We survey mines, tunnels and buildings where nobody can safely walk and satellite signals often fail.
We need a battery-powered quadcopter that maps them with a lidar and cameras.

1. Volume: 40 aircraft a year.
2. It carries a 2.7 kg mapping unit holding the lidar, two fisheye cameras and a computer. The unit comes off without tools, for use on a hand grip (a separate project).
3. The lidar is chosen: 98 mm across, 86 mm high, 0.6 kg, 12 V, 100 m range. Its base has a 1/4-20 thread and two 4 mm dowel holes 88.9 mm apart. It sees only a band round its own axis. We need every direction that the aircraft doesn't hide, at least once a second.
4. The battery is chosen: 198 x 100 x 73 mm, 2.6 kg, 44.4 V, 15 Ah, 70 A fuse, XT90 plug. It is changed without tools, and unplugging it cuts all power.
5. Flight time: 17 minutes of hover with 15% of the charge left.
6. Take-off mass: 8,240 g, complete.
7. Size in use: at most 860 mm wide and 760 mm long over the turning blades, and 430 mm high.
8. Transport: with the mapping unit off and the propellers on, it packs without tools into a box 240 mm high inside.
9. Landing: it survives 3 g straight down, and 200 N sideways at ground level on one side.
10. The mapping unit is sealed to IP67. The aircraft flies in damp, dusty air.
11. A rotor motor can be replaced without opening the main body.
12. Cost: made parts under 6,000 euros per aircraft, without electronics, lidar and battery. Tooling under 5,000 euros in all.

# The design

Battery and mapping unit together weigh 5.3 kg, so the frame, rotors and electronics have less than 3 kg. I size for the mass I expect rather than the mass I'm asked for. My piece-by-piece estimate is 8.79 kg, or 86 N, still to be weighed.

**Seeing the roof and the floor**

The lidar sees a band round its own axis. A second one at right angles would add 0.6 kg and still leave gaps. Swinging one to and fro needs no slip ring, but it stops at each end and scans unevenly. I turn it endlessly about a horizontal axis under the nose. Half a turn sweeps every direction, and at 60 rpm that takes half a second.

The turning parts reach 73 mm from the axis. With the axis 121 mm above the floor, 48 mm stays free under them.

A frameless motor drives the hollow shaft directly, at 0.3 N m rated and 0.6 peak. About 1 kg turns. If its centre lies 5 mm off the axis, that asks for 0.05 N m. Bringing 0.002 kg m² to 6.3 rad/s in half a second asks for 0.025 N m. The rest is for the drag of the lip seal, which must be measured. The load hangs about 97 mm ahead of the front bearing, and the two 6804 bearings stand 27 mm apart, so the front one carries about 45 N at rest. That is little for its size. A capsule slip ring takes power and Ethernet through the shaft.

The unit's case is two milled aluminium halves with a silicone gasket. Casting would need tooling that 40 sets can't repay. The computer lies against the finned lid. A gasketed hatch in the floor carries the drive board and gives access to every plug inside, with lidar and cameras left in place.

The unit hangs from a dovetail. Unscrew the umbilical by hand, pull a sprung pin 6 mm, and slide the unit 70 mm forward. Four hangers run through rubber sleeves on both sides of the bottom plate. The washer over each is 15 mm wide and the plate's hole 10 mm, so torn rubber can't drop the unit.

**Rotors, arms and plates**

Four 12 inch propellers stand 511 mm apart in front, 403 mm behind and 420 mm lengthwise. The front discs leave 206 mm between them for the lidar's view upward.

The lidar pulls the centre of mass forward, by my estimate 34 mm from the rotors' middle. A front rotor therefore lifts 86 x (0.5 + 34/420) / 2 = 25 N in hover and a rear one 18 N. Too little thrust to catch a dip can drop the aircraft, so I want 1.8 times that in front, or 45 N. From 10.5 inch propellers on motors with a 20 mm stack I would expect about 37 N, only 1.5 times, and hover would take 0.49 N m of the 0.5 that such motors are rated for.

Twelve-inch propellers fit the width limit (816 mm) and hover on less power. But torque for the same thrust grows with diameter, to an estimated 0.56 N m in hover and 1.8 x 0.56 = 1.0 N m at 45 N. So the motors have a 30 mm stack, for 0.75 N m rated and 1.2 peak. At 45 N they turn at about 10,000 rpm, and 300 rpm per volt allows 11,700 on a low pack of 39 V, before losses. Motors and propellers together weigh 0.24 kg more than the smaller ones would.

Each arm is a 20 x 1.5 mm tube clamped between two plates 33 mm apart. At 45 N the front arm bends with 45 x 168 = 7.6 N m. On a section modulus of 375 mm³ that is 20 MPa, or about 60 at a dowel hole, where a carbon tube this stiff bears several hundred. The motor tilts by 0.12 degrees from the tube's bending. A 16 mm tube would save 5 g and tilt twice as far. Folding arms would add a joint at the most loaded place, and the transport limit is on height, so the arms stay fixed.

On a rigid clamp the front arm would ring at about 124 Hz. The plates give, so I expect nearer 87. The rotors pass the arms' modes while running up. Propellers of 10.5 inches would hover near 150 Hz. The 12 inch ones hover near 150 x (10.5/12)² = 115 Hz, the rear ones, with 18 N against a mean of 22, near 105, and the front ones, with 25 N, near 123. That is much closer to the arms' modes. If the plates give less than I expect, a front rotor could hover right at its own arm's mode. A tied-down ground run must show whether these or other modes lie too close to hover speed. If so, the arm tubes' section must change.

In aluminium the 2 mm body plates, the battery tray and the arms would weigh 0.79 kg. In carbon they are as stiff and weigh 0.47. They cost more, but the 0.32 kg saved outweighs what the larger rotors add. In the damp, carbon corrodes bare metal, so the aluminium that touches it is anodised and most of the screws are stainless. The steel leg screws and the arms' dowels must be set in sealant where they pass through it, which the model doesn't show yet. The small 3 mm plates stay aluminium, as carbon would save little there, and so do the legs' tubes, which a knock should dent and not split. Pockets with a 0.8 mm floor lighten both body plates and leave full thickness under everything fastened to them.

Bands, pods, motor seats and holders are sintered from nylon powder. Even 160 pods a year don't pay for a mould within the tooling limit. The rubber feet do get one, as a simple mould for a round part.

**Legs that fold, but not on landing**

Fixed legs leave the aircraft 385 mm high, too much for the box. So each leg folds 75 degrees outward until it lies flat.

In a sideways landing the moment at the pivot is 200 N x 191 mm plus the whole weight x 47 mm, about 42 N m. A steel half-shaft locks the leg at 12.5 mm from the pivot, so it carries 3.4 kN. Two half-sections of 22 mm² shear at about 77 MPa, but bending governs: 1.7 kN x 5.1 mm on 21 mm³ is about 410 MPa. Tempered 42CrMo4 yields near 900. The pivot pin bends about as hard, but it is brass, which yields near 310, so it must become tempered steel too. Half a turn of a lever by hand brings the flat round and frees the leg. Two tapped blocks over each bracket join both plates, which take the moment as a couple. The 20 x 1 mm strut sees 200 N x 139 mm plus 86 N x 33 mm at its socket, about 114 MPa, where 7075-T6 yields near 500.

**Power and leads**

The battery lies on a tray above the deck, held by two straps and a stop. Its XT90 plug isolates everything but the cell monitor, which hangs on the balance lead. The socket stands on the bottom plate, so the main leads never move when the deck comes off. A nylon collar on the deck braces it.

With 10.5 inch propellers I would estimate 51 A in hover. The 12 inch ones bring that to 51 x 10.5 / 12 = 45 A, and 51 A on a low pack, under the 70 A fuse and the plug's 90 A. All four rotors at 45 N would draw about 45 x (180/86)^1.5 = 136 A, and would blow the fuse in flight if it lasted. Lifting 1.8 times the weight takes 45 x 1.8^1.5 = 109 A. So the flight controller is set to limit the current to 110 A, and to 65 A after two seconds, or sooner if the fuse's melting curve asks for it. On a low pack, 110 A lifts only (110/51)^(2/3) = 1.67 times the weight, and 65 A lifts 1.18 times. Supply and signal leads run inside the arms to speed controllers in pods under the motors, in the propellers' wash. Loops in each pod let it drop 50 mm, which bares the motor's screws and leads with the deck shut. Leads to the deck have loops and plugs too, so the deck lifts 100 mm before it is unplugged.

**Order of building**

Brackets, blocks, spacers and lower clamps go on the bottom plate first, then the payload mount, electronics and bands. The finished arms are slid in through the bands' holes, plugged and clamped, and the deck closes the body. Tray, legs, mapping unit and battery follow. The propellers go on last, after the motors' directions are checked.

**Check against the brief**

- Volume: met; no process here needs more than 40 sets.
- Payload of 2.7 kg: met in hover; the unit itself must be weighed. The front rotors have 1.8 times their hover thrust by estimate, and the tied-down run must show that they reach it. On a low pack the current limit holds all four together to 1.67 times the weight.
- Unit off without tools: met.
- Lidar fit: met. Coverage: half a second by calculation; to be tested, both for the seal's drag and for gaps between the lidar's own scans.
- Battery fit, change and isolation: met, once the balance plug is pulled as well as the main one.
- Flight time: to be tested. 15 Ah x 0.85 / 45 A is 17.0 minutes, where the 51 A of 10.5 inch propellers would give 15. That leaves nothing to spare, so a timed hover must confirm it.
- Take-off mass: missed, by about 550 g, even with the carbon. Would you accept that?
- Size: met, at 816 x 725 x 385 mm of 860 x 760 x 430.
- Transport: met, at about 215 mm of 240 with the umbilical tucked up.
- Landing: missed sideways until the pivot pins are steel. Straight down, 3 x 86 / 2 = 129 N x 47 mm is only 6 N m at each pivot. A side load on one foot, 153 mm from the strut, also twists the leg with 31 N m, which must be worked out. The nylon tees at the skids need a drop test.
- IP67: to be tested. The foam under the hatch is the seal I trust least; if it leaks, silicone must replace it.
- Damp, dusty air: to be tested. The body's vents and the pods' inlets let it reach the aircraft's own electronics, so the power board and speed controllers must be lacquered, with their contacts masked; that isn't in the model yet. Joints soldered at a motor change are lacquered again.
- Motor change: met, though its leads are soldered.
- Flight without satellite signals: not shown. The computer must find the position from lidar, cameras and inertial sensor, and that software needs flight tests.
- Cost: not costed. Printed nylon for moulded and a milled case for a cast one serve it; the carbon uses up some of that, so quotes must show that the made parts stay under 6,000 euros, and the feet's mould, the only tooling, under 5,000.

The flight time, with nothing to spare, is another weak spot. Less mass would help it and the thrust margin together.

I won't release the design before you have answered on the mass and the pivot pins are changed.

design.py (build123d, millimetres) builds the pieces and their assembly, and ends with product, the parts list, where each made piece names the folder of its shop programs. Its other words: bodies: what moves as one, the first standing still; joins: how the copies of a body hold; joints: a tree, each at 0 in the pose drawn; after: joints that move first; holds_by: the pair that keeps a setting, or hand, or load; lifted: off the floor for this move; stops: copies that meet at the end of a range; cables: drawn only; order: each copy with the way it comes from, and how far; show: about six seconds of the product at work; comes_out: pulls right out; yearly: how many are made in a year; spec: the ratings, loads, sizes and flows of such a product; drives: what moves each axis; tools: tool points with their payload; balances: it walks, flies, swims or balances. Part 1 of 5:

FILE: design.py
import math
from functools import cache

from build123d import *

# The nose points to -y. The hand controller and the tablet are ground equipment, bought complete, and are left out.

# Holes for screws
M2_CLEAR, M25_CLEAR, M3_CLEAR, M4_CLEAR, M5_CLEAR = 2.4, 2.9, 3.4, 4.5, 5.5
M3_HEAD_BORE, M3_SINK, INSERT_HOLE, PANEL_HOLE = 6, 6.8, 4, 12.2
DOWEL, SMALL_DOWEL, DOWEL_TIGHT, DOWEL_PLAY = 3, 2, 0.03, 0.02

# Centre body
PLATE, THICK_PLATE, BAY = 2, 3, 33
POCKET_LONG, POCKET_R, POCKET_FLOOR = 23, 4, 0.8  # lightening pockets on the bay's side of both plates
BELLY_Z = 211
BAY_Z = BELLY_Z + PLATE
DECK_Z = BAY_Z + BAY
TOP_Z = DECK_Z + PLATE
BAND_WALL, BAND_EYE, BAND_EYE_HIGH, BAND_END_Y = 1.8, 12.6, 4, 143
BAND_SEAM_Y, BAND_STEP, BAND_GAP = -5, (9, 13), 0.3
SPACER_D, SPACER_THREAD = 6, 10
POST_D, BOARD_POST_HIGH = 6, 10

# Arms: root point, angle from +x and reach to the motor axis
FRONT_ARM, REAR_ARM = ((110, -128), -30, 168), ((87.5, 94.5), 45, 161)
ARM_Z = BAY_Z + BAY / 2
ARM_D, ARM_WALL, ARM_TAIL, ARM_SHORT = 20, 1.5, 33, 25
CLAMP_PITCH, CLAMP_SCREWS, CLAMP_THICK, CLAMP_GAP = 26, 27, 7, 1
CLAMP_HIGH = (BAY - CLAMP_GAP) / 2

# Arm end: x runs outward from the motor axis, z up from the motor's seat
MOTOR_Z = 227
TUBE_UP = ARM_Z - MOTOR_Z
POD_R, POD_BACK, POD_LEDGE, POD_DEEP, POD_WALL = 25, -44, -19, -44, 1.6
SEAT_HALF, SEAT_HIGH, SEAT_RING, SEAT_DOWEL_X = 22.5, 17, 12.5, -34
PINCH_AT, PINCH_HALF = (-36, -12.5), 5.5
POD_NOSE_SCREWS = [(8, y) for y in (-20, 20)]
POD_TAIL_SCREWS = [(-38, y) for y in (-17.5, 17.5)]
SEAT_SCREWS = [(-26, y) for y in (-17.5, 17.5)]
SEAT_GRIP, SEAT_FRONT, SEAT_SLOPE_XS, SEAT_STEP = 5, -12, (-25, -16), 7
LAMP_LONG, LAMP_HIGH, LAMP_THICK, LAMP_X, LAMP_Z, LAMP_WIRE_X = 38, 9, 1, -15, -9.5, -4.5
CAPACITOR_D, CAPACITOR_LONG, CAPACITOR_X, CAPACITOR_Z = 18, 20, 15, -23
CAPACITOR_COLLAR, CAPACITOR_COLLAR_XS, CAPACITOR_FLARE = 1.8, (18, 26.5), 4
ESC_SIZE, ESC_X, ESC_SCREWS, ESC_FIN_HIGH, ESC_FIN_PITCH, ESC_FIN_GAP = (30, 30, 16), -3, (-12, 12), 10, 3, 2
POD_OUTLET, FUSE_SIZE, FUSE_Y = (17, 20), (3, 7), 10

# Outrunner motor, 12 teeth and 14 magnets
MOTOR_D, MOTOR_HIGH, MOTOR_PCD, MOTOR_SHAFT, MOTOR_SHAFT_TOP = 37, 47, 19, 5, 65
STACK_D, STACK_Z, STACK_HIGH, MOTOR_TUBE_D = 31, 9, 30, 14
MOTOR_BEARINGS, BELL_GROOVES = (3, 35), (9, 39)
MOTOR_SCREWS = [(MOTOR_PCD / 2 * math.cos(a), MOTOR_PCD / 2 * math.sin(a)) for a in map(math.radians, (45, 135, 225, 315))]

# Propeller, 12 x 6 inch: radius, chord, blade angle, thickness
HUB_D, HUB_HIGH = 21, 9
BLADE = [(7, 11, 16, 5), (16, 16, 26, 4.2), (31, 30, 30, 3.7), (46, 35, 27, 3.3), (71, 31, 20, 2.8), (101, 24, 15, 2.2), (128, 17, 12, 1.8), (146, 13, 10, 1.4), (152, 9, 10, 1.1)]
PROP_ANGLES = (2, 182, 177, 3)

# Landing gear: the leg's z runs up the strut from its pivot
LEG_X, LEG_Y, LEG_LONG, LEG_SPLAY, FOOT_R = 106, -16, 183, 15, 14
PIVOT_Z = FOOT_R + LEG_LONG * math.cos(math.radians(LEG_SPLAY))
STRUT_D, STRUT_WALL, SKID_D, SKID_WALL, SKID_LONG, FOOT_DEEP = 20, 1, 14, 1, 316, 5
SOCKET_D, SOCKET_NECK, SOCKET_TOP, SOCKET_SHOULDER, SOCKET_FLOOR, SOCKET_END, SOCKET_SCREW_Z = 28, 26, 20, -16, -21, -54, -40
TONGUE, FORK, CHEEK, CHEEK_R, CHEEK_KNEE, PIVOT_D, PIVOT_PLAY = 12, 12.2, 4, 10, 6, 6, 0.04
LOCK_D, LOCK_R, LOCK_ANGLE, LOCK_RELIEF, LOCK_TURN, LEG_FOLD, HEEL_X = 8, 12.5, 50, 0.4, 180, 75, (-15, -7)
BRACKET_X, BRACKET_WIDE, BRACKET_BASE = (-16, 14), 40, 4
BRACKET_TOP = BELLY_Z - PIVOT_Z
BRACKET_UNDER = BRACKET_TOP - BRACKET_BASE
LEG_SCREW_XS, LEG_SCREW_Y, BLOCK_THICK, BLOCK_THREAD, BLOCK_WINDOW = (-10, 8.5), 15.5, 7, 12, 10
LEG_SCREWS = [(x, side * LEG_SCREW_Y) for x in LEG_SCREW_XS for side in (-1, 1)]
FORK_OUT = FORK / 2 + CHEEK
LEVER_THICK, LEVER_HUB, LEVER_REACH, COLLAR_LONG, TEE_FLOOR, TEE_WEB = 5, 6.2, 13, 15, 9, 11
TEE_SCREWS = [(y, 14.5) for y in (-17, 17)]

# Battery, tray and plugs
TRAY_POST_D, TRAY_POST_HIGH, TRAY_POST_WAIST, TRAY_POST_COVE = 10, 13, 7.5, 4
TRAY_Z = TOP_Z + TRAY_POST_HIGH
TRAY_TOP = TRAY_Z + PLATE
PAD_THICK = 4
PAD_WINDOW, PAD_WINDOW_YS = (56, 40, 8), (-58, 0, 58)  # through pad and tray
BATTERY_SIZE, BATTERY_Y, BATTERY_R, WRAP = (100, 198, 73), 8, 5, 1
BATTERY_Z = TRAY_TOP + PAD_THICK
BATTERY_FRONT = BATTERY_Y - BATTERY_SIZE[1] / 2
STRAP_YS, STRAP_WIDE, STRAP_THICK = (-27, 48), 20, 1.5
STOP_THICK, STOP_SCREWS = 8, (-12, 12)
STOP_Y = BATTERY_FRONT - STOP_THICK / 2
XT90_AT, XT90_SIZE, HOLDER_SIZE, HOLDER_SCREWS = (-22, -149.5), (21.6, 10.4), (49, 14.5, 12), (-18.5, 18.5)  # XT90
XT90_POLES, XT90_SOCKET_LONG, XT90_CUP, XT90_PLUG_HIGH, XT90_CAP, HOLDER_PLAY = (-5.5, 5.5), 21, (6, 6.5), 26, 11, 0.3
XT90_Z = TOP_Z + HOLDER_SIZE[2]
STAND_FOOT, STAND_HEAD, STAND_THICK, STAND_WINDOW, STAND_SCREWS = (38, 8), (27, 22), 14.4, 19, (-14, 14)
MAIN_LEAD, LEAD_CLAMP_SIZE, LEAD_CLAMP_BORE, LEAD_CLAMP_SCREWS, LEAD_CLAMP_AT = 5, (33, 8, 4), 4.6, (-12, 12), (XT90_AT[0], -133.5)
MONITOR_AT, MONITOR_SCREWS, BALANCE_SIZE = (35, -132), (-18, 18), (22, 7)  # Micro-Fit 3.0, 14 poles
DECK_GROMMET_AT, DECK_GROMMET_HOLE = (35, -106), 14
PLUG_TIGHT = 0.04

# Antennas
ANTENNA_X, ANTENNA_Y, ANTENNA_LEAN, ANTENNA_FOOT, ANTENNA_PLATE, ANTENNA_WIDE, ANTENNA_LONG = 101, LEG_Y, 15, 4, 4, 28, 122
ANTENNA_SCREWS = [(x + LEG_X - ANTENNA_X, y) for x, y in LEG_SCREWS]
GUSSET_TOE, GUSSET_HIGH, FOOT_RIB_YS, TAPE_THICK = -13, 34, (-9, -4, 4, 9), 1
COAX_X, COAX_HOLE = 5.5, 5
COAX_BUSH_HOLE, COAX_BUSH_LONG = 8, PLATE + 1
MAST_Y, MAST_LEAN, MAST_D, MAST_WALL, MAST_START, MAST_LONG, MAST_SLEEVE = 126, 25, 14, 1.5, 8, 90, 20
MAST_SCREWS = [(x, 3) for x in (-16, 16)]
MAST_BORE, MAST_HOLE = MAST_D - 2 * MAST_WALL, 16
CUP_Z, CUP_D, CUP_THICK, CUP_SCREWS, GNSS_HIGH = 342, 52, 4, (-18, 18), 39
CUP_Y = MAST_Y + (CUP_Z + CUP_THICK - TOP_Z) * math.tan(math.radians(MAST_LEAN))

# Electronics between the plates
BOARD_THICK, BOARD_HOLE = 1.6, 3.2
POWER_SIZE, POWER_Y = (84, 76), -74
POWER_HOLES = [(x, y) for x in (-37, 37) for y in (-33, 33)]
POWER_Z = BAY_Z + BOARD_POST_HIGH
PILOT_Y, PILOT_SIZE, PILOT_DAMPER, PILOT_DAMPER_NECK, PILOT_DAMPER_WALL = 14, (44, 70, 13), (12, 10), 6, 1
PILOT_DAMPERS = [(x, y) for x in (-28, 28) for y in (-27, 27)]
PILOT_Z = BAY_Z + PILOT_DAMPER[1] + PLATE
RADIO_AT, RADIO_SIZE, RADIO_SCREWS = (0, 100), (78, 30, 15), (-30, 30)
RECEIVER_AT, RECEIVER_SIZE, RECEIVER_SCREWS = (66, 22), (28, 40, 10), (-13, 13)
GLAND_AT, SERVICE_X = (0, 70), -12
COUPLER_SIZE, MAST_COUPLER_AT, BLADE_COUPLER_AT = (14, 12, 8), (24, 108), (74, ANTENNA_Y)

# Terminals, in each board's own x and y
BATTERY_LEAD_HOLE, XT60_HOLE, XT60_POLES, XT60_SIZE, XT60_NOSE = 4.4, 2.7, (-3.6, 3.6), (15.5, 8.1), 7.7  # XT60PW
BATTERY_PADS = [(2, -30), (20, -30)]
ARM_OUTLETS = [(side * 33.5, y) for side, y in ((-1, -20), (1, -20), (1, 14), (-1, 14))]
PAYLOAD_OUTLET, PILOT_OUTLET, RADIO_OUTLET = (-21, 32), (-4, 32), (14, 32)
DRIVE_INLET, COMPUTER_OUTLET, LINK_OUTLET, MOTOR_OUTLET, PUCK_OUTLET, ENCODER_INLET = (-10, 24), (5, 24), (17, 24), (-17, -24), (0, -24), (16, -24)

# Payload mount
MOUNT_Y, MOUNT_DAMPER, MOUNT_DAMPER_NECK, MOUNT_PRELOAD, HANGER_WASHER = -70, (16, 20), 10, 0.5, (15, 1)
MOUNT_DAMPERS = [(x, y) for x in (-46, 46) for y in (-50, 50)]
MOUNT_Z = BELLY_Z - MOUNT_DAMPER[1] - THICK_PLATE
HANGER_LONG, HANGER_THREAD = 2 * MOUNT_DAMPER[1] + PLATE, 12
SHOE_SIZE, SHOE_MOUTH, DOVETAIL_NECK, DOVETAIL_HIGH, DOVETAIL_ANGLE, DOVETAIL_PLAY = (46, 68, 14), (2.5, 6), 22, 8, 60, 0.08
SHOE_Z = MOUNT_Z - SHOE_SIZE[2]
SHOE_SCREWS = [(x, y) for x in (-19, 19) for y in (-24, 24)]
RAIL_ENDS, RAIL_TAPER, RAIL_BEVEL, RAIL_SCREWS, RAIL_THREAD = (-39, 28), (5.5, 12), 2.5, (-20, 14), 10
RAIL_STOP, RAIL_KEY, RAIL_PIN_LONG, RAIL_KEY_OUT = (0, RAIL_ENDS[1] + DOWEL / 2 + 0.05), (0, -36), 14, 5
LATCH_UP, LATCH_TIP, LATCH_PIN, LATCH_STROKE, LATCH_THREAD, LATCH_BARREL, LATCH_NOTCH = 5.5, 10, 4, 6, 8, 43, 5  # indexing plunger M8 x 1
RELEASE_TRAVEL = 70

# Mapping unit: y runs aft from its front face, z up from its seam, on which the lidar axis lies
UNIT_Y, UNIT_Z = -114, 121
CASE_LONG, CASE_HALF, CASE_TOP, CASE_BOTTOM, CASE_SEAM = 202, 50, 45, -38, 0.4
SHOULDER_HALF, SHOULDER_LONG, SHOULDER_LEAN, CASE_EDGE, CASE_KEEL_EDGE, CASE_CORNER = 57, 70, 10, 6, 3, 2
CASE_FRONT_WALL, CASE_REAR_WALL, CASE_LID, CASE_FLOOR, CASE_FLANGE, CASE_THREAD, GASKET_THICK, LIMITER_D = 6, 3, 3, 2, 9.5, 10, 1, 5
CASE_SCREWS = [(side * x, y) for side in (-1, 1) for x, y in ((50, 7), (45.5, 78), (45.5, 138), (40, 195))]
CASE_DOWELS, CASE_DOWEL_DEEP = [(side * 50, 68) for side in (-1, 1)], 7
HATCH_Y, HATCH_OPENING, HATCH_RECESS, HATCH_WALL, HATCH_GASKET, HATCH_GAP = 133, (72, 106), (82, 116), 2, 2, 1.3
HATCH_SCREWS = [(side * x, y) for side in (-1, 1) for x, y in ((44.5, 78), (44.5, 138), (40, 195))]
FIN_GROOVE, FIN_DEEP = 4, 1
FIN_YS = [*range(92, 125, 8), *range(140, 165, 8)]
CAMERA_Y, CAMERA_Z, CAMERA_SEAT, CAMERA_D, CAMERA_HOLE, CAMERA_WALL, CAMERA_LEAD = 39, 7, 52, 46, 10.5, 4, 2.5
CAMERA_SCREWS = [(13 * math.cos(a), 13 * math.sin(a)) for a in map(math.radians, (30, 150, 270))]
BARREL_LONG, BARREL_BORE, BARREL_FLOOR, BARREL_THREAD, BARREL_NECK = 33, 33, 4, 38, 23
CAMERA_DOWEL, CAMERA_DOWEL_LONG, CAMERA_DOWEL_AT, CAMERA_PLAY = 4, 24, (0, 12), 0.06
RING_CORD, RING_WIDE, RING_DEEP = 1.5, 2, 1.2  # an O-ring's groove: squeezed by a fifth, three quarters full
BARREL_RING, BARREL_RING_Z, HOOD_MOUTH, LENS_RING, LENS_RING_Z = 36, 25.5, 38.8, 15.5, 42.5
GROMMET_FLANGE, GROMMET_RECESS = (14, 1.7), (15, 1.2)
COMPUTER_Y, COMPUTER_SCREWS = 128, [(x, y) for x in (-24, 24) for y in (-44, 44)]
DRIVE_SIZE, DRIVE_Y = (70, 60), 150
DRIVE_HOLES = [(x, y) for x in (-30, 30) for y in (-25, 25)]
IMU_Y, IMU_SIZE, IMU_SCREWS, IMU_DOWELS = 60, (28, 24, 12), (-9, 9), [(-9, -8), (9, 8)]
PANEL_POINTS = [(x, z) for x in (-12, 12) for z in (11, 31)]  # rear wall: umbilical, USB, start button, Wi-Fi

# Lidar drive: z runs forward from the unit's front face
NOSE_D, NOSE_LONG, SPIGOT_D, SPIGOT_LONG, NOSE_GRIP = 76, 16, 58, 24, 10.5
NOSE_RING_SEAT, NOSE_RING_LEAD_IN = SPIGOT_D + 2 * RING_WIDE + 0.2, 0.3
SEALANT_OUT, SEALANT_DEEP = 32.5, 3
NOSE_SCREWS = [(33.5 * math.cos(a), 33.5 * math.sin(a)) for a in map(math.radians, (45, 135, 225, 315))]
BEARING_BORE, BEARING_D, BEARING_WIDE, REAR_BEARING_Z = 20, 32, 7, -27  # 6804
BEARING_SEAT, BEARING_SLIDE, BEARING_JOURNAL = BEARING_D - 0.02, BEARING_D + 0.02, BEARING_BORE + 0.01  # N7 in front, G7 behind, k5
SHIM_BORE, SHIM_THICK = 26, 0.2  # DIN 988, picked from 0.1 to 0.3 to take the play out of the pair
SEAL_BORE, SEAL_D, SEAL_WIDE, SEAL_TIGHT = 35, 42, 4, 0.2
TORQUE_D, TORQUE_BORE, TORQUE_Z = 50, 34, (-14, -4)
CAP_FLANGE, CAP_BOSS, CAP_DOWEL_AT, CAGE_FLANGE, CAGE_WALL, CAGE_END = 3, 36, (-27, 0), 2, 2, -48
CAP_SCREWS = [(27 * math.cos(a), 27 * math.sin(a)) for a in map(math.radians, (45, 135, 225, 315))]
CAGE_SCREWS = [(0, y) for y in (-22.7, 22.7)]
ENCODER_X, ENCODER_SIZE, ENCODER_KEY_Z, ENCODER_KEY_OUT = 22.5, (8, 20, 7), -30.2, 1.3
ENCODER_SCREWS, ENCODER_DOWELS = ([(22, side * y) for side in (-1, 1)] for y in (3.5, 7.5))
SHAFT_BORE, SHAFT_END, SHAFT_THREAD, SHAFT_NUT_Z, SHAFT_NUT_HIGH, PILOT_D, HUB_THREAD, HUB_R = 13, -44, 17, -33, 8.7, 18, 7, 13.75
HUB_SCREWS = [(HUB_R * math.cos(a), HUB_R * math.sin(a)) for a in map(math.radians, (45, 135, 225, 315))]
HUB_DOWEL_AT = (0, HUB_R)
PUCK_LEAD, HUB_GROMMET_STEM, HUB_GROMMET_TIGHT = 3, 8, (0.4, 2)
DISC_D, DISC_Z, DISC_THICK, DISC_WEB, DISC_RIM = 72, 17, 6, 2.5, 4
DISC_FRONT = DISC_Z + DISC_THICK
SHAFT_FRONT = DISC_FRONT - DISC_WEB
SLIP_SCREWS = [(0, y) for y in (-15, 15)]

# Cradle and puck: y runs aft from the puck's axis, z up from the lidar axis
PUCK_Y = -223
CRADLE_BACK = UNIT_Y - DISC_FRONT - PUCK_Y
CRADLE_WIDE, CRADLE_UPRIGHT, CRADLE_BOTTOM, CRADLE_SEAT, CRADLE_HEEL = 44, 13, -44, -32, 7
CRADLE_CUP_D, CRADLE_CUP_BORE, CRADLE_CUP_HIGH, CRADLE_CUP_FLOOR = 103, 100, 33, 2
PUCK_Z = CRADLE_SEAT + CRADLE_CUP_FLOOR
PUCK_BASE_D, PUCK_BASE_HIGH, PUCK_D, PUCK_HIGH, PUCK_CAP_D, PUCK_CAP_HIGH = 98, 32, 90, 75, 95, 11
PUCK_SCREW, PUCK_DOWEL, PUCK_DOWELS, PUCK_GRIP = 6.35, 4, [(0, y) for y in (-44.45, 44.45)], 5  # 1/4-20 and two dowels
PUCK_THREAD, PUCK_SCREW_LONG, PUCK_LEAD_Z, CUP_SLOT, CUP_SLOT_Z = 7.1, 12.7, -19, 14, -24
COVER_SCREWS, COVER_GRIP = [(x, 66) for x in (-17.5, 17.5)], 8

UP = (Align.CENTER, Align.CENTER, Align.MIN)
DOWN = (Align.CENTER, Align.CENTER, Align.MAX)


# ---------------------------------------------------------------- Outlines and places

def both_sides(half):
    """A closed outline from the corners of its +x half."""
    return [*half, *[(-x, y) for x, y in reversed(half) if x]]


def outline(corners, radius=0, plane=Plane.XY):
    with BuildSketch(plane) as sketch:
        Polygon(*corners, align=None)
        if radius:
            fillet(sketch.vertices(), radius)
    return sketch.sketch


def half_section(profile):
    """The (radius, z) profile of a round piece, ready to revolve about z."""
    return outline(profile, plane=Plane.XZ)


def shifted(points, x=0, y=0):
    return [(px + x, py + y) for px, py in points]


def in_row(xs, at):
    return [(at[0] + x, at[1]) for x in xs]


def mirrored(points):
    return [(side * x, y) for side in (-1, 1) for x, y in points]


def on_arm(arm, along, across):
    (x, y), angle, _ = arm
    c, s = math.cos(math.radians(angle)), math.sin(math.radians(angle))
    return x + along * c - across * s, y + along * s + across * c


def arm_root(arm, side):
    (x, y), angle, _ = arm
    return Location((side * x, y, 0), (0, 0, angle if side > 0 else 180 - angle))


ARMS = [(FRONT_ARM, -1), (FRONT_ARM, 1), (REAR_ARM, 1), (REAR_ARM, -1)]
ROOTS = [arm_root(arm, side) for arm, side in ARMS]
ENDS = [arm_root(arm, side) * Pos(arm[2], 0, MOTOR_Z) for arm, side in ARMS]
CLAMPS = [root * Pos(along, 0, 0) for root in ROOTS for along in (0, -CLAMP_PITCH)]
CLAMP_HOLES = [(side * CLAMP_SCREWS / 2) for side in (-1, 1)]
CLAMP_POINTS = [tuple((clamp * Pos(0, y)).position)[:2] for clamp in CLAMPS for y in CLAMP_HOLES]
SPACERS = [(0, -162), *mirrored([(50, -158), (101.5, -71), (91, 44), (36, 122)])]
TRAY_POSTS = mirrored([(71, -131), (62, 100)])
BODY_CORNERS = both_sides([
    (41, -169), on_arm(FRONT_ARM, 6.5, -16.5), on_arm(FRONT_ARM, 6.5, 16.5), (111, -96), (106, -42), (121, -35), (121, 4),
    (97, 14), (98, 64), on_arm(REAR_ARM, 6.5, -16.5), on_arm(REAR_ARM, 6.5, 16.5), (56, 111), (26, BAND_END_Y)])
BODY_CORNER_R = 4


# ---------------------------------------------------------------- Routed plates
# Each plate has an outline, round holes by diameter, and windows (x, y, width, length, corner radius).
# Deck and bottom plate also have pockets (x, y, width), which leave the full thickness under all that is fastened to them.

DECK_HOLES = {
    M3_CLEAR: [*SPACERS, *CLAMP_POINTS, *mirrored(shifted(LEG_SCREWS, LEG_X, LEG_Y)),
               *in_row(HOLDER_SCREWS, XT90_AT), *shifted(MAST_SCREWS, y=MAST_Y)],
    M5_CLEAR: TRAY_POSTS,
    COAX_BUSH_HOLE: mirrored([(ANTENNA_X + COAX_X, ANTENNA_Y)]),
    DECK_GROMMET_HOLE: [DECK_GROMMET_AT],
    MAST_HOLE: [(0, MAST_Y)]}
DECK_WINDOWS = [(*XT90_AT, XT90_SIZE[0] + 2, XT90_SIZE[1] + 2, 2), *[(0, y, 64, 8, 3) for y in (-80, -64, -48, 68, 84)]]  # vents
DECK_POCKETS = [(-5, -100, 56), *[(side * x, y, wide) for side in (-1, 1) for x, y, wide in (
    (31, -128, 58), (65, -81, 58), (65, -55, 58), (32, -29, 60), (32, -3, 60), (45, 23, 86), (41, 49, 78))]]
BELLY_HOLES = {
    M3_CLEAR: [*SPACERS, *CLAMP_POINTS, *mirrored(shifted(LEG_SCREWS, LEG_X, LEG_Y)), *shifted(POWER_HOLES, y=POWER_Y),
               *in_row(RADIO_SCREWS, RADIO_AT), *[(RECEIVER_AT[0], RECEIVER_AT[1] + y) for y in RECEIVER_SCREWS],
               *in_row(STAND_SCREWS, XT90_AT), *in_row(LEAD_CLAMP_SCREWS, LEAD_CLAMP_AT)],
    PILOT_DAMPER_NECK: shifted(PILOT_DAMPERS, y=PILOT_Y),
    MOUNT_DAMPER_NECK: shifted(MOUNT_DAMPERS, y=MOUNT_Y),
    PANEL_HOLE: [GLAND_AT]}
BELLY_WINDOWS = [(0, y, 48, 8, 3) for y in (-92, -76, -60)]
BELLY_POCKETS = [(22, -143, 40), (0, -112, 60), (0, -40, 60), (0, -13, 38), (0, 14, 96), (-70, 14, 36), (0, 42, 38), (-60, 42, 44), (0, 127, 48),
                 *[(side * x, y, wide) for side in (-1, 1) for x, y, wide in ((62, -81, 64), (69, -55, 50), (35, 68, 40))]]
TRAY_HALF = [(74, -141), (81, -130), (60, -97), (57, -60), (57, 66), (71, 97), (65, 111)]
TRAY_CORNERS = [(-51, -141), (-47, -132), (7, -132), (11, -141), *both_sides(TRAY_HALF)]
TRAY_HOLES = {M3_CLEAR: [*in_row(STOP_SCREWS, (0, STOP_Y)), *in_row(MONITOR_SCREWS, MONITOR_AT)], M5_CLEAR: TRAY_POSTS}
TRAY_WINDOWS = [(*MONITOR_AT, BALANCE_SIZE[0] + 2, BALANCE_SIZE[1] + 2, 2), *[(0, BATTERY_Y + y, *PAD_WINDOW) for y in PAD_WINDOW_YS],
                *[(x, y, 4, STRAP_WIDE + 1, 1.8) for x, y in mirrored([(BATTERY_SIZE[0] / 2 + 1, y) for y in STRAP_YS])]]
MOUNT_CORNERS = both_sides([(26, -40), (42, -60), (56, -60), (56, -44), (30, -22), (30, 22), (56, 44), (56, 60), (42, 60), (26, 40)])
MOUNT_HOLES = {M3_CLEAR: SHOE_SCREWS + MOUNT_DAMPERS}
PILOT_CORNERS = both_sides([(34, -35), (34, -20), (24, -14), (24, 14), (34, 20), (34, 35)])
PILOT_HOLES = {PILOT_DAMPER_NECK: PILOT_DAMPERS}
POD_INLETS = [(21 * math.cos(a), 21 * math.sin(a)) for a in map(math.radians, range(-40, 41, 20))]  # let the propeller's wash into the pod
MOTOR_PLATE_HOLES = {M3_CLEAR: [*MOTOR_SCREWS, *POD_NOSE_SCREWS, *POD_TAIL_SCREWS, *SEAT_SCREWS], 4: POD_INLETS, 8: [(0, 0)]}
MOTOR_PLATE_WINDOWS = [(14, 0, 5, 12, 2), *[(-4, y, 14, 5, 2) for y in (-20.5, 20.5)]]  # phase leads and two more inlets


def body_outline():
    return outline(BODY_CORNERS, BODY_CORNER_R)


def tray_outline():
    return outline(TRAY_CORNERS, 3)


def mount_outline():
    return outline(MOUNT_CORNERS, 5)


def pilot_outline():
    return outline(PILOT_CORNERS, 3)


def pod_outline(back=POD_BACK, front=POD_R, half=POD_R, corner=9, z=0):
    """Round at the outer end, with two rounded corners toward the arm."""
    with BuildSketch(Plane.XY.offset(z)) as sketch:
        with BuildLine():
            Polyline((front - half, half), (back, half), (back, -half), (front - half, -half))
            ThreePointArc((front - half, -half), (front, 0), (front - half, half))
        make_face()
        fillet(sketch.vertices().group_by(Axis.X)[0], corner)
    return sketch.sketch


def motor_plate_outline():
    """The pod's rim, forked for the seat's ring and the leads."""
    fork = SEAT_RING + 0.3
    with BuildSketch() as sketch:
        add(pod_outline())
        add(outline([(-50, -fork), (-20, -fork), (-13, -5), (-13, 5), (-20, fork), (-50, fork)], 2), mode=Mode.SUBTRACT)
    return sketch.sketch


def routed_plate(shape, thick, holes, windows=()):
    with BuildPart() as plate:
        extrude(shape, thick)
        with BuildSketch():
            for d, points in holes.items():
                with Locations(*points):
                    Circle(d / 2)
            for x, y, wide, long, r in windows:
                with Locations((x, y)):
                    RectangleRounded(wide, long, r)
        extrude(amount=thick, mode=Mode.SUBTRACT)
    return plate.part


def body_plate(holes, windows, pockets, pocket_z):
    """pocket_z is where the pockets begin: 0 in the underside, the floor's thickness in the top."""
    with BuildPart() as plate:
        add(routed_plate(body_outline(), PLATE, holes, windows))
        with BuildSketch(Plane.XY.offset(pocket_z)):
            for x, y, wide in pockets:
                with Locations((x, y)):
                    RectangleRounded(wide, POCKET_LONG, POCKET_R)
        extrude(amount=PLATE - POCKET_FLOOR, mode=Mode.SUBTRACT)
    return plate.part


def make_deck():
    return body_plate(DECK_HOLES, DECK_WINDOWS, DECK_POCKETS, 0)


def make_bottom_plate():
    return body_plate(BELLY_HOLES, BELLY_WINDOWS, BELLY_POCKETS, POCKET_FLOOR)


def make_battery_tray():
    return routed_plate(tray_outline(), PLATE, TRAY_HOLES, TRAY_WINDOWS)


def make_payload_plate():
    return routed_plate(mount_outline(), THICK_PLATE, MOUNT_HOLES)


def make_autopilot_plate():
    return routed_plate(pilot_outline(), PLATE, PILOT_HOLES)


def make_motor_plate():
    return routed_plate(motor_plate_outline(), THICK_PLATE, MOTOR_PLATE_HOLES, MOTOR_PLATE_WINDOWS)


# ---------------------------------------------------------------- Centre body

def band(front):
    """The wall between the plates, with eyes for the spacers and holes for the arms; the front band laps over a step of the rear one."""
    (step, high), far, gap = BAND_STEP, -200 if front else 200, -BAND_GAP / 2 if front else BAND_GAP / 2
    upper, lower = BAND_SEAM_Y + gap, BAND_SEAM_Y - step + gap
    share = [(far, 0), (lower, 0), (lower, high - gap), (upper, high - gap), (upper, BAY), (far, BAY)]
    with BuildPart() as wall:
        with BuildSketch():
            add(body_outline())
            offset(amount=-BAND_WALL)
        inner = extrude(amount=BAY, mode=Mode.PRIVATE)
        extrude(body_outline(), BAY)
        add(inner, mode=Mode.SUBTRACT)
        with BuildSketch(Plane.XY, Plane.XY.offset(BAY - BAND_EYE_HIGH)):
            with Locations(*SPACERS):
                Circle(BAND_EYE / 2)
                Circle(SPACER_D / 2 + 0.15, mode=Mode.SUBTRACT)
        extrude(amount=BAND_EYE_HIGH)
        with Locations(*[root * Pos(6, 0, BAY / 2) * Rot(0, 90, 0) for root in ROOTS]):
            Cylinder(ARM_D / 2 + 0.3, 10, mode=Mode.SUBTRACT)
        with Locations(Location((SERVICE_X, BAND_END_Y, BAY / 2), (90, 0, 0))):
            Cylinder(PANEL_HOLE / 2, 10, mode=Mode.SUBTRACT)  # USB socket
        extrude(outline(share, plane=Plane.YZ), 200, both=True, mode=Mode.INTERSECT)
    return wall.part


def make_front_band():
    return band(front=True)


def make_rear_band():
    return band(front=False)


def pillar_profile(d, high):
    return [(0, 0), (d / 2 - 0.3, 0), (d / 2, 0.3), (d / 2, high - 0.3), (d / 2 - 0.3, high), (0, high)]


def spacer_post(high, thread):
    with BuildPart() as spacer:
        revolve(half_section(pillar_profile(SPACER_D, high)), Axis.Z)
        with Locations((0, 0, 0), (0, 0, high)):
            Hole(1.5, thread)
    return spacer.part


def make_spacer():
    return spacer_post(BAY, SPACER_THREAD)


def tapped_post(d, high, thread):
    with BuildPart() as post:
        revolve(half_section(pillar_profile(d, high)), Axis.Z)
        Hole(thread / 2)
    return post.part


def make_board_post():
    return tapped_post(POST_D, BOARD_POST_HIGH, 3)


def make_tray_post():
    with BuildPart() as post:
        add(tapped_post(TRAY_POST_D, TRAY_POST_HIGH, 5))
        with Locations((0, 0, TRAY_POST_HIGH / 2)):
            Torus(TRAY_POST_WAIST / 2 + TRAY_POST_COVE, TRAY_POST_COVE, mode=Mode.SUBTRACT)
    return post.part


# ---------------------------------------------------------------- Arms

def clamp_outline():
    with BuildSketch() as sketch:
        SlotCenterToCenter(CLAMP_SCREWS, CLAMP_THICK, rotation=90)
    return sketch.sketch


def clamp_half(screw_hole, dowel):
    """z = 0 lies on the plate."""
    with BuildPart() as clamp:
        extrude(clamp_outline(), CLAMP_HIGH)
        with Locations((0, 0, BAY / 2)):
            Cylinder(ARM_D / 2, 2 * CLAMP_THICK, rotation=(0, 90, 0), mode=Mode.SUBTRACT)
        with Locations(*[(0, y) for y in CLAMP_HOLES]):
            Hole(screw_hole / 2)
        if dowel:
            Hole((DOWEL - DOWEL_TIGHT) / 2)
    return clamp.part


def make_lower_clamp():
    return clamp_half(3, dowel=False)


def make_upper_clamp():
    return clamp_half(M3_CLEAR, dowel=True)


def arm_dowels(arm):
    return [-CLAMP_PITCH, 0, arm[2] + SEAT_DOWEL_X]


def arm_tube(arm):
    """Along x from the root point, with three dowel holes in its top."""
    with BuildPart() as tube:
        with BuildSketch(Plane.YZ.offset(-ARM_TAIL)):
            Circle(ARM_D / 2)
            Circle(ARM_D / 2 - ARM_WALL, mode=Mode.SUBTRACT)
        extrude(amount=ARM_TAIL + arm[2] - ARM_SHORT)
        with Locations(*[(x, 0, 0) for x in arm_dowels(arm)]):
            Cylinder(DOWEL / 2 + 0.05, ARM_D, align=UP, mode=Mode.SUBTRACT)
    return tube.part


def make_front_arm():
    return arm_tube(FRONT_ARM)


def make_rear_arm():
    return arm_tube(REAR_ARM)


def make_motor_seat():
    """A slit collar on the arm's end, with two wings that lie on the motor plate."""
    back = Plane.YZ.offset(POD_BACK)
    with BuildPart() as seat:
        with BuildSketch(back) as wings:
            Polygon(*both_sides([(SEAT_HALF, 0), (SEAT_HALF, 9), (11, SEAT_HIGH)]), align=None)
            fillet([v for v in wings.vertices() if v.Y > 1], 5)
        extrude(amount=SEAT_FRONT - POD_BACK)
        shoulder = [(SEAT_SLOPE_XS[0], SEAT_HIGH), (SEAT_SLOPE_XS[1], SEAT_STEP), (SEAT_FRONT, SEAT_STEP), (SEAT_FRONT, SEAT_HIGH)]
        extrude(outline(shoulder, plane=Plane.XZ), SEAT_HALF, both=True, mode=Mode.SUBTRACT)
        with BuildSketch(back):
            with Locations((0, TUBE_UP)):
                Circle(SEAT_RING)
        extrude(amount=-POD_BACK - 22)
        with Locations((PINCH_AT[0], 0, -8)):
            Box(9, 2 * PINCH_HALF, 8.5, align=DOWN)
        Cylinder(MOTOR_D / 2 + 2.5, 60, mode=Mode.SUBTRACT)
        # Tube seat with its lead-in, the way for the leads, and the slit
        with Locations(Location((POD_BACK, 0, TUBE_UP), (0, 90, 0))):
            Cylinder(ARM_D / 2, -POD_BACK - ARM_SHORT, align=UP, mode=Mode.SUBTRACT)
            Cone(ARM_D / 2 + 0.6, ARM_D / 2, 0.6, align=UP, mode=Mode.SUBTRACT)
            Cylinder(ARM_D / 2 - ARM_WALL, 30, align=UP, mode=Mode.SUBTRACT)
        Box(100, 1.2, 20, align=DOWN, mode=Mode.SUBTRACT)
        with Locations(Location((PINCH_AT[0], 0, PINCH_AT[1]), (90, 0, 0))):
            Hole(M3_CLEAR / 2, PINCH_HALF)
        with Locations((SEAT_DOWEL_X, 0, SEAT_HIGH)):
            Hole(DOWEL / 2 + 0.05, 8)
        with Locations(*[(x, y, SEAT_GRIP) for x, y in POD_TAIL_SCREWS]):
            Hole(M3_CLEAR / 2)
            Cylinder(M3_HEAD_BORE / 2 + 0.1, SEAT_HIGH, align=UP, mode=Mode.SUBTRACT)
        with Locations(*SEAT_SCREWS):
            Cylinder(INSERT_HOLE / 2, 6.5, align=UP, mode=Mode.SUBTRACT)
    return seat.part


# The bowl under the pod's rim: z, back, front, half width, corner radius
BOWL = [(-15, -42, 24.8, 24.8, 14), (-22, -33, 24.5, 24.2, 14), (-29, -27.5, 24, 23.5, 13), (-36, -24.5, 23.5, 22.5, 12), (-41.5, -21.5, 22, 21, 11), (POD_DEEP, -19, 19.5, 18.5, 9)]
BOWL_ROOM = [(-15, -38, 23, 23, 12), (-22, -30.2, 22.8, 22.5, 12), (-29, -25.4, 22.3, 21.8, 11), (-36, -22.6, 21.8, 20.8, 10), (POD_DEEP + POD_WALL, -19, 19.8, 18.8, 8)]


def make_pod():
    top = -THICK_PLATE
    with BuildPart() as pod:
        extrude(pod_outline(z=POD_LEDGE), top - POD_LEDGE)
        fillet(pod.edges().group_by(Axis.Z)[0], 1.5)
        loft([pod_outline(*row[1:], z=row[0]) for row in BOWL])
        w, collar, (root, mouth) = POD_WALL, CAPACITOR_D / 2 + CAPACITOR_COLLAR, CAPACITOR_COLLAR_XS
        with Locations(Location((root, 0, CAPACITOR_Z), (0, 90, 0))):
            Cone(collar + CAPACITOR_FLARE, collar + 0.2, mouth - root, align=UP)
        extrude(pod_outline(POD_BACK + w, POD_R - w, POD_R - w, 9 - w, POD_LEDGE + w), 30, mode=Mode.SUBTRACT)
        loft([pod_outline(*row[1:], z=row[0]) for row in BOWL_ROOM], mode=Mode.SUBTRACT)
        with Locations(*[(x, y, top) for x, y in POD_NOSE_SCREWS]):
            Cylinder(3.4, 9, align=DOWN)
        with Locations(*[(x, y, top) for x, y in POD_TAIL_SCREWS]):
            Cylinder(4.6, top - POD_LEDGE - 1, align=DOWN)
        with Locations(*[(x, y, top) for x, y in POD_NOSE_SCREWS + POD_TAIL_SCREWS]):
            Hole(INSERT_HOLE / 2, 6.5)
        # Notch for the seat's ring, the capacitor's collar, the lamps' lead holes
        with Locations(Location((POD_BACK, 0, TUBE_UP), (0, 90, 0))):
            Cylinder(SEAT_RING + 0.3, 8, mode=Mode.SUBTRACT)
        with Locations(Location((root, 0, CAPACITOR_Z), (0, 90, 0))):
            Cylinder(collar, mouth - root, align=UP)
            Cylinder(CAPACITOR_D / 2 + 0.1, 20, mode=Mode.SUBTRACT)
        with Locations(Location((LAMP_WIRE_X, 0, LAMP_Z), (90, 0, 0))):
            Hole(2.2)
        # The air leaves through the speed controller's fins and the floor
        with BuildSketch(Plane.XY.offset(POD_DEEP)):
            with Locations((ESC_X, 0)):
                RectangleRounded(*POD_OUTLET, 3)
            with Locations(*in_row(ESC_SCREWS, (ESC_X, 0))):
                Circle(M3_CLEAR / 2)
        extrude(amount=w + 0.5, mode=Mode.SUBTRACT)
    return pod.part


def bare_board(size, thick, holes, r=3):
    with BuildPart() as board:
        with BuildSketch():
            RectangleRounded(*size, r)
            for d, points in holes.items():
                with Locations(*points):
                    Circle(d / 2, mode=Mode.SUBTRACT)
        extrude(amount=thick)
    return board.part


def make_lamp_bar():
    return bare_board((LAMP_LONG, LAMP_HIGH), LAMP_THICK, {}, r=1)


def make_power_board():
    poles = [(x, y + pole) for x, y in ARM_OUTLETS for pole in XT60_POLES]
    return bare_board(POWER_SIZE, BOARD_THICK, {BOARD_HOLE: POWER_HOLES, BATTERY_LEAD_HOLE: BATTERY_PADS, XT60_HOLE: poles})


def make_drive_board():
    return bare_board(DRIVE_SIZE, BOARD_THICK, {BOARD_HOLE: DRIVE_HOLES})


def make_speed_controller():
    """Its fins stand on the pod's floor and are open to both sides.."""
    long, wide, high = ESC_SIZE
    with BuildPart() as esc:
        with BuildSketch():
            RectangleRounded(long, wide, 2)
        extrude(amount=high)
        with GridLocations(ESC_FIN_PITCH, 1, long // ESC_FIN_PITCH - 1, 1):
            Box(ESC_FIN_GAP, wide, ESC_FIN_HIGH, align=UP, mode=Mode.SUBTRACT)
        with Locations(*in_row(ESC_SCREWS, (0, 0))):
            Cylinder(2.8, ESC_FIN_HIGH, align=UP)
            Hole(1.5, 6)
    return esc.part


def make_lamp_fuse():
    with BuildPart() as fuse:
        Cylinder(FUSE_SIZE[0] / 2, FUSE_SIZE[1], align=UP)
        fillet(fuse.edges().group_by(Axis.Z)[-1], 0.6)
    return fuse.part


def make_capacitor():
    r, long = CAPACITOR_D / 2, CAPACITOR_LONG
    with BuildPart() as can:
        Cylinder(r, long, align=UP)
        fillet(can.edges().filter_by(GeomType.CIRCLE), 1)
        with Locations((0, 0, long)):
            Hole(r - 3, 0.6)
    return can.part


# ---------------------------------------------------------------- Motor and propeller

def make_motor_base():
    r = MOTOR_D / 2 - 0.5
    with BuildPart() as base:
        revolve(half_section([(5.5, 0), (r - 1, 0), (r, 1), (r, 4), (r - 1, 5), (MOTOR_TUBE_D / 2, 5), (MOTOR_TUBE_D / 2, 40), (5.5, 40),
                              (5.5, MOTOR_BEARINGS[1]), (4.6, MOTOR_BEARINGS[1]), (4.6, MOTOR_BEARINGS[0] + 5), (5.5, MOTOR_BEARINGS[0] + 5)]), Axis.Z)
        with Locations(*MOTOR_SCREWS):
            Cylinder(1.5, 5, align=UP, mode=Mode.SUBTRACT)
        with BuildSketch():
            with PolarLocations(13.5, 3, 90, 270):
                SlotOverall(11, 4, rotation=90)
        extrude(amount=5, mode=Mode.SUBTRACT)
    return base.part


def make_motor_stator():
    with BuildPart() as stator:
        with BuildSketch(Plane.XY.offset(STACK_Z)):
            Circle(STACK_D / 2)
            Circle(STACK_D / 2 - 1, mode=Mode.SUBTRACT)
            with PolarLocations(STACK_D / 2, 12, 15):
                Rectangle(4, 1.6, mode=Mode.SUBTRACT)
            with PolarLocations(11.5, 12):
                Rectangle(7, 2)
            Circle(9)
            Circle(MOTOR_TUBE_D / 2, mode=Mode.SUBTRACT)
        extrude(amount=STACK_HIGH)
    return stator.part


def make_motor_winding():
    """Twelve coils round the teeth, joined by their star ring."""
    with BuildPart() as winding:
        with BuildSketch(Plane.YZ.offset(9.4)):
            with Locations((0, STACK_Z + STACK_HIGH / 2)):
                RectangleRounded(4.8, STACK_HIGH + 4, 1.5)
                Rectangle(2, STACK_HIGH, mode=Mode.SUBTRACT)
        coil = extrude(amount=4.8, mode=Mode.PRIVATE)
        with PolarLocations(0, 12):
            add(coil)
        revolve(half_section([(10.5, STACK_Z - 3), (13, STACK_Z - 3), (13, STACK_Z - 1.5), (10.5, STACK_Z - 1.5)]), Axis.Z)
    return winding.part


def make_motor_bearing():
    with BuildPart() as bearing:
        revolve(half_section([(2.52, 0), (3.4, 0), (3.4, 0.4), (4.6, 0.4), (4.6, 0), (5.5, 0), (5.5, 5), (4.6, 5), (4.6, 4.6), (3.4, 4.6), (3.4, 5), (2.52, 5)]), Axis.Z)
    return bearing.part


def make_motor_bell():
    r, top = MOTOR_D / 2, MOTOR_HIGH
    grooves = [corner for z in BELL_GROOVES for corner in ((r, z - 0.4), (r - 0.4, z), (r, z + 0.4))]
    with BuildPart() as bell:
        revolve(half_section([(2.5, 40.05), (3.4, 40.05), (3.4, 41), (6, 43), (r - 3, 42.5), (r - 1.1, 40), (r - 1.1, 6), (r, 6), *grooves,
                              (r, 42.5), (r - 2.5, 45), (8.5, 45.5), (8, top), (2.5, top)]), Axis.Z)
        with BuildSketch(Plane.XY.offset(41)):
            with PolarLocations(12.5, 6):
                RectangleRounded(6, 8.5, 2.2)
        extrude(amount=6, mode=Mode.SUBTRACT)
    return bell.part


def make_motor_magnets():
    r = MOTOR_D / 2 - 1.1
    with BuildPart() as magnets:
        with BuildSketch(Plane.XY.offset(STACK_Z)):
            Circle(r)
            Circle(STACK_D / 2 + 0.3, mode=Mode.SUBTRACT)
            with PolarLocations(r - 1.4, 14):
                Rectangle(2, 1.4, mode=Mode.SUBTRACT)
        extrude(amount=STACK_HIGH)
    return magnets.part


def make_motor_shaft():
    r, top = MOTOR_SHAFT / 2, MOTOR_SHAFT_TOP
    with BuildPart() as shaft:
        revolve(half_section([(0, 1), (3.4, 1), (3.4, 2.95), (r, 2.95), (r, top - 0.5), (r - 0.5, top), (0, top)]), Axis.Z)
    return shaft.part

def blade_section(radius, chord, angle, thick, hand):
    """A cambered section, its leading edge high; hand 1 turns anticlockwise seen from above."""
    c, s = math.cos(math.radians(angle)), math.sin(math.radians(angle))
    place = lambda u, v: (hand * (u * chord * c - v * thick * s), u * chord * s + v * thick * c)
    with BuildSketch(Plane((radius, 0, HUB_HIGH / 2), x_dir=(0, 1, 0), z_dir=(1, 0, 0))) as sketch:
        with BuildLine():
            Spline(*[place(u, v) for u, v in ((-0.5, -0.1), (-0.2, 0.35), (0.15, 0.6), (0.4, 0.35), (0.5, -0.1), (0.4, -0.36), (0.1, -0.36), (-0.2, -0.3), (-0.5, -0.35))])
            Line(place(-0.5, -0.35), place(-0.5, -0.1))
        make_face()
    return sketch.sketch


def propeller(hand):
    with BuildPart() as prop:
        blade = loft([blade_section(*row, hand) for row in BLADE], mode=Mode.PRIVATE)
        Cylinder(HUB_D / 2, HUB_HIGH, align=UP)
        with PolarLocations(0, 3):
            add(blade)
        Hole(MOTOR_SHAFT / 2 + 0.03)
    return prop.part


def make_anticlockwise_propeller():
    return propeller(1)


def make_clockwise_propeller():
    return propeller(-1)


# ---------------------------------------------------------------- Landing gear

# The leg folds outward. Its lock is a half shaft through both cheeks: the round half lies in a notch of the tongue's rim,
# and half a turn of the lever brings the flat to face the rim. A heel on the tongue stops the leg where notch and shaft line up.

def polar(r, angle):
    return r * math.cos(math.radians(angle)), r * math.sin(math.radians(angle))


LOCK_AT = polar(LOCK_R, LOCK_ANGLE)
NOTCHES = [polar(LOCK_R, LOCK_ANGLE - LEG_SPLAY - fold) for fold in (0, LEG_FOLD)]
HEEL = [tuple((Rot(0, 0, -LEG_SPLAY) * Pos(x, BRACKET_UNDER)).position)[:2] for x in HEEL_X]


def bracket_outline():
    """Seen along the pivot: the base, and a cheek that runs round the lock and the pivot."""
    left, right = BRACKET_X

    def tangent(x, z, turn):
        return polar(CHEEK_R, math.degrees(math.atan2(z, x) + turn * math.acos(CHEEK_R / math.hypot(x, z))))

    inboard, outboard = tangent(left, BRACKET_UNDER, 1), tangent(right, CHEEK_KNEE, -1)
    with BuildSketch() as sketch:
        with BuildLine():
            Polyline(outboard, (right, CHEEK_KNEE), (right, BRACKET_TOP), (left, BRACKET_TOP), (left, BRACKET_UNDER), inboard)
            ThreePointArc(inboard, (0, -CHEEK_R), outboard)
        make_face()
    return sketch.sketch


def make_leg_bracket():
    """Origin on the pivot, which runs along y."""
    with BuildPart() as bracket:
        with BuildSketch(Plane.XZ):
            add(bracket_outline())
        extrude(amount=BRACKET_WIDE / 2, both=True)
        with Locations((0, 0, BRACKET_UNDER)):
            Box(60, FORK, 40, align=DOWN, mode=Mode.SUBTRACT)
        with Locations(*[(0, side * (FORK_OUT + 10), BRACKET_UNDER) for side in (-1, 1)]):
            Box(60, 20, 40, align=DOWN, mode=Mode.SUBTRACT)
        with Locations(*[(x, y, BRACKET_UNDER) for x, y in LEG_SCREWS]):
            Cylinder(M3_CLEAR / 2, BRACKET_BASE, align=UP, mode=Mode.SUBTRACT)
            Cone(M3_SINK / 2, 0, M3_SINK / 2, align=UP, mode=Mode.SUBTRACT)
        with Locations(Plane.XZ):
            Hole(PIVOT_D / 2)
            with Locations(LOCK_AT):
                Hole(LOCK_D / 2)
    return bracket.part


BLOCK_PITCH = LEG_SCREW_XS[1] - LEG_SCREW_XS[0]
BLOCK_HOLES, BLOCK_WINDOW_ZS = [(side * BLOCK_PITCH / 2, 0) for side in (-1, 1)], [BAY / 2 + z for z in (-7, 7)]


def block_outline():
    with BuildSketch() as sketch:
        SlotCenterToCenter(BLOCK_PITCH, BLOCK_THICK)
    return sketch.sketch


def make_leg_block():
    """Two of these webs stand in the bay over each bracket, so that the plates take the leg's moment as a couple.."""
    with BuildPart() as block:
        extrude(block_outline(), BAY)
        with Locations(*[(x, y, z) for x, y in BLOCK_HOLES for z in (0, BAY)]):
            Hole(1.5, BLOCK_THREAD)
        with Locations(*[Location((0, 0, z), (90, 0, 0)) for z in BLOCK_WINDOW_ZS]):
            Hole(BLOCK_WINDOW / 2)
    return block.part


SOCKET_OUTSIDE = [(SOCKET_D / 2 - 0.8, SOCKET_END), (SOCKET_D / 2, SOCKET_END + 0.8), (SOCKET_D / 2, SOCKET_SHOULDER - 3),
                  (SOCKET_NECK / 2, SOCKET_SHOULDER - 2), (SOCKET_NECK / 2, SOCKET_TOP - 1), (SOCKET_NECK / 2 - 1, SOCKET_TOP)]
SOCKET_INSIDE = [(STRUT_D / 2 + 0.55, SOCKET_END), (STRUT_D / 2 + 0.05, SOCKET_END + 0.5), (STRUT_D / 2 + 0.05, SOCKET_FLOOR)]
SOCKET_FLAT, SOCKET_SPOT = 11.5, 6.5
NOTCH_D = LOCK_D + 0.05
LEDGE_Z = NOTCHES[1][1] - NOTCH_D / 2


def tongue_outline():
    """Seen along the pivot: a rim with notches for the leg down and folded, the heel, and a ledge that ends the fold against the lock."""
    out = SOCKET_D / 2 + 2
    with BuildSketch() as sketch:
        Circle(LOCK_R)
        Polygon((out, SOCKET_END), (out, LEDGE_Z), (NOTCHES[1][0], LEDGE_Z), (0, 0), NOTCHES[0], *HEEL[::-1], (-out, CHEEK_R), (-out, SOCKET_END), align=None)
        with Locations(*NOTCHES):
            Circle(NOTCH_D / 2, mode=Mode.SUBTRACT)
    return sketch.sketch


def make_leg_socket():
    with BuildPart() as socket:
        revolve(half_section([*SOCKET_OUTSIDE, (0, SOCKET_TOP), (0, SOCKET_FLOOR), *reversed(SOCKET_INSIDE)]), Axis.Z)
        with Locations(*[(0, side * (TONGUE / 2 + 10), SOCKET_SHOULDER) for side in (-1, 1)]):
            Box(40, 20, 40, align=UP, mode=Mode.SUBTRACT)
        extrude(Plane.XZ * tongue_outline(), SOCKET_D, both=True, mode=Mode.INTERSECT)
        with Locations(Plane.XZ):
            Hole(PIVOT_D / 2)
        # The strut's cross screw: a spot face and clearance outboard, a thread inboard
        with Locations(Location((0, 0, SOCKET_SCREW_Z), (0, 90, 0))):
            Hole(1.5)
            Cylinder(M3_CLEAR / 2, SOCKET_D, align=UP, mode=Mode.SUBTRACT)
        with Locations(Location((SOCKET_FLAT, 0, SOCKET_SCREW_Z), (0, 90, 0))):
            Cylinder(SOCKET_SPOT / 2, 5, align=UP, mode=Mode.SUBTRACT)
    return socket.part


CLIP_GROOVE, CLIP_THICK, CLIP_PLAY, CLIP_END, WAVE_GAP = 5, 0.7, 0.05, 1.6, 0.8  # DIN 6799, DIN 137
PIN_HEAD, PIN_HOLLOW = (10, 3), (6, 1.5)
PIN_CLIP_Z = -2 * FORK_OUT - 0.1 - CLIP_THICK
PIN_END = PIN_CLIP_Z - CLIP_END
PIN_OUTSIDE = [(PIVOT_D / 2 - 0.5, PIN_END), ((PIVOT_D - PIVOT_PLAY) / 2, PIN_END + 0.5), ((PIVOT_D - PIVOT_PLAY) / 2, 0), (PIN_HEAD[0] / 2, 0),
               (PIN_HEAD[0] / 2, PIN_HEAD[1] - 0.5), (PIN_HEAD[0] / 2 - 0.5, PIN_HEAD[1])]
PIN_GROOVE = (PIN_CLIP_Z, PIN_CLIP_Z + CLIP_THICK + CLIP_PLAY)


def make_pivot_pin():
    """z = 0 is the front cheek's face; the shank is whole through both cheeks."""
    with BuildPart() as pin:
        revolve(half_section([(0, PIN_END), *PIN_OUTSIDE, (0, PIN_HEAD[1])]), Axis.Z)
        add(ring(CLIP_GROOVE, PIVOT_D, *PIN_GROOVE), mode=Mode.SUBTRACT)
        with Locations((0, 0, PIN_HEAD[1])):
            Hole(PIN_HOLLOW[0] / 2, PIN_HOLLOW[1])
    return pin.part


BOLT_COLLAR, BOLT_SPIGOT, BOLT_FLAT, BOLT_THREAD = (11, 4.5), 6, 2.4, 8
BOLT_LEVER_Z = -2 * FORK_OUT - BOLT_COLLAR[1]
BOLT_END, BOLT_TIP = BOLT_LEVER_Z - LEVER_THICK + 0.3, WAVE_GAP + CLIP_THICK + CLIP_END
BOLT_FRONT = [(BOLT_SPIGOT / 2 - 0.5, BOLT_TIP), (BOLT_SPIGOT / 2, BOLT_TIP - 0.5), (BOLT_SPIGOT / 2, -0.2), (LOCK_D / 2 - 0.4, -0.2), ((LOCK_D - PIVOT_PLAY) / 2, -0.6),
              ((LOCK_D - PIVOT_PLAY) / 2, -2 * FORK_OUT), (BOLT_COLLAR[0] / 2, -2 * FORK_OUT)]
BOLT_REAR = [(BOLT_COLLAR[0] / 2, BOLT_LEVER_Z), (BOLT_SPIGOT / 2, BOLT_LEVER_Z), (BOLT_SPIGOT / 2, BOLT_END + 0.3), (BOLT_SPIGOT / 2 - 0.3, BOLT_END)]
BOLT_GROOVE, BOLT_WAIST = (WAVE_GAP - CLIP_PLAY, WAVE_GAP + CLIP_THICK), FORK + 0.4


def make_lock_bolt():
    """z = 0 is the front cheek's face; the flat of the waist and that for the lever look along +x."""
    with BuildPart() as bolt:
        revolve(half_section([(0, BOLT_TIP), *BOLT_FRONT, *BOLT_REAR, (0, BOLT_END)]), Axis.Z)
        add(ring(CLIP_GROOVE, LOCK_D, *BOLT_GROOVE), mode=Mode.SUBTRACT)
        with Locations((LOCK_D / 2 - LOCK_RELIEF + 1, 0, -FORK_OUT)):
            Box(LOCK_D + 2, LOCK_D + 2, BOLT_WAIST, mode=Mode.SUBTRACT)
        with Locations((BOLT_FLAT + 1, 0, BOLT_LEVER_Z)):
            Box(2, BOLT_SPIGOT, LEVER_THICK, align=DOWN, mode=Mode.SUBTRACT)
        with Locations((0, 0, BOLT_END)):
            Hole(1.5, BOLT_THREAD)
    return bolt.part


def lever_outline():
    """Origin on the lock; the shoulder stops on the bracket's base when it is shut, the lower edge when it is open."""
    stop, reach = BRACKET_UNDER - LOCK_AT[1], LEVER_REACH
    with BuildSketch() as sketch:
        with BuildLine():
            Polyline((0, -LEVER_HUB), (reach - 4, -stop), (reach, -stop), (reach, 8.5), (reach - 2.5, 8.5), (reach - 3.5, 1), (7, 1), (6, stop), (3.5, stop), (0, LEVER_HUB))
            ThreePointArc((0, LEVER_HUB), (-LEVER_HUB, 0), (0, -LEVER_HUB))
        make_face()
        fillet([v for v in sketch.vertices() if v.X > 5 and v.X != reach - 4], 0.8)
        with BuildSketch(mode=Mode.PRIVATE) as hole:
            Circle(BOLT_SPIGOT / 2 + 0.05)
            with PolarLocations(BOLT_FLAT + 1.05, 1, LOCK_ANGLE):
                Rectangle(2, BOLT_SPIGOT, mode=Mode.SUBTRACT)
        add(hole.sketch, mode=Mode.SUBTRACT)
    return sketch.sketch


def make_leg_lever():
    with BuildPart() as lever:
        extrude(lever_outline(), LEVER_THICK)
    return lever.part


def plain_tube(d, wall, long):
    with BuildPart() as tube:
        with BuildSketch():
            Circle(d / 2)
            Circle(d / 2 - wall, mode=Mode.SUBTRACT)
        extrude(amount=long)
    return tube.part


STRUT_LONG = LEG_LONG + SOCKET_FLOOR - TEE_FLOOR
STRUT_HOLE_Z = STRUT_LONG + SOCKET_SCREW_Z - SOCKET_FLOOR


def make_strut():
    with BuildPart() as strut:
        add(plain_tube(STRUT_D, STRUT_WALL, STRUT_LONG))
        with Locations(Location((0, 0, STRUT_HOLE_Z), (0, 90, 0))):
            Hole(1.6)
    return strut.part


def make_skid():
    return plain_tube(SKID_D, SKID_WALL, SKID_LONG)


def make_strut_collar():
    r = STRUT_D / 2 + 0.1
    with BuildPart() as collar:
        revolve(half_section([(r, -COLLAR_LONG), (r + 1.5, -COLLAR_LONG), (SOCKET_D / 2, -COLLAR_LONG + 6), (SOCKET_D / 2, 0), (r + 0.5, 0), (r, -0.5)]), Axis.Z)
    return collar.part
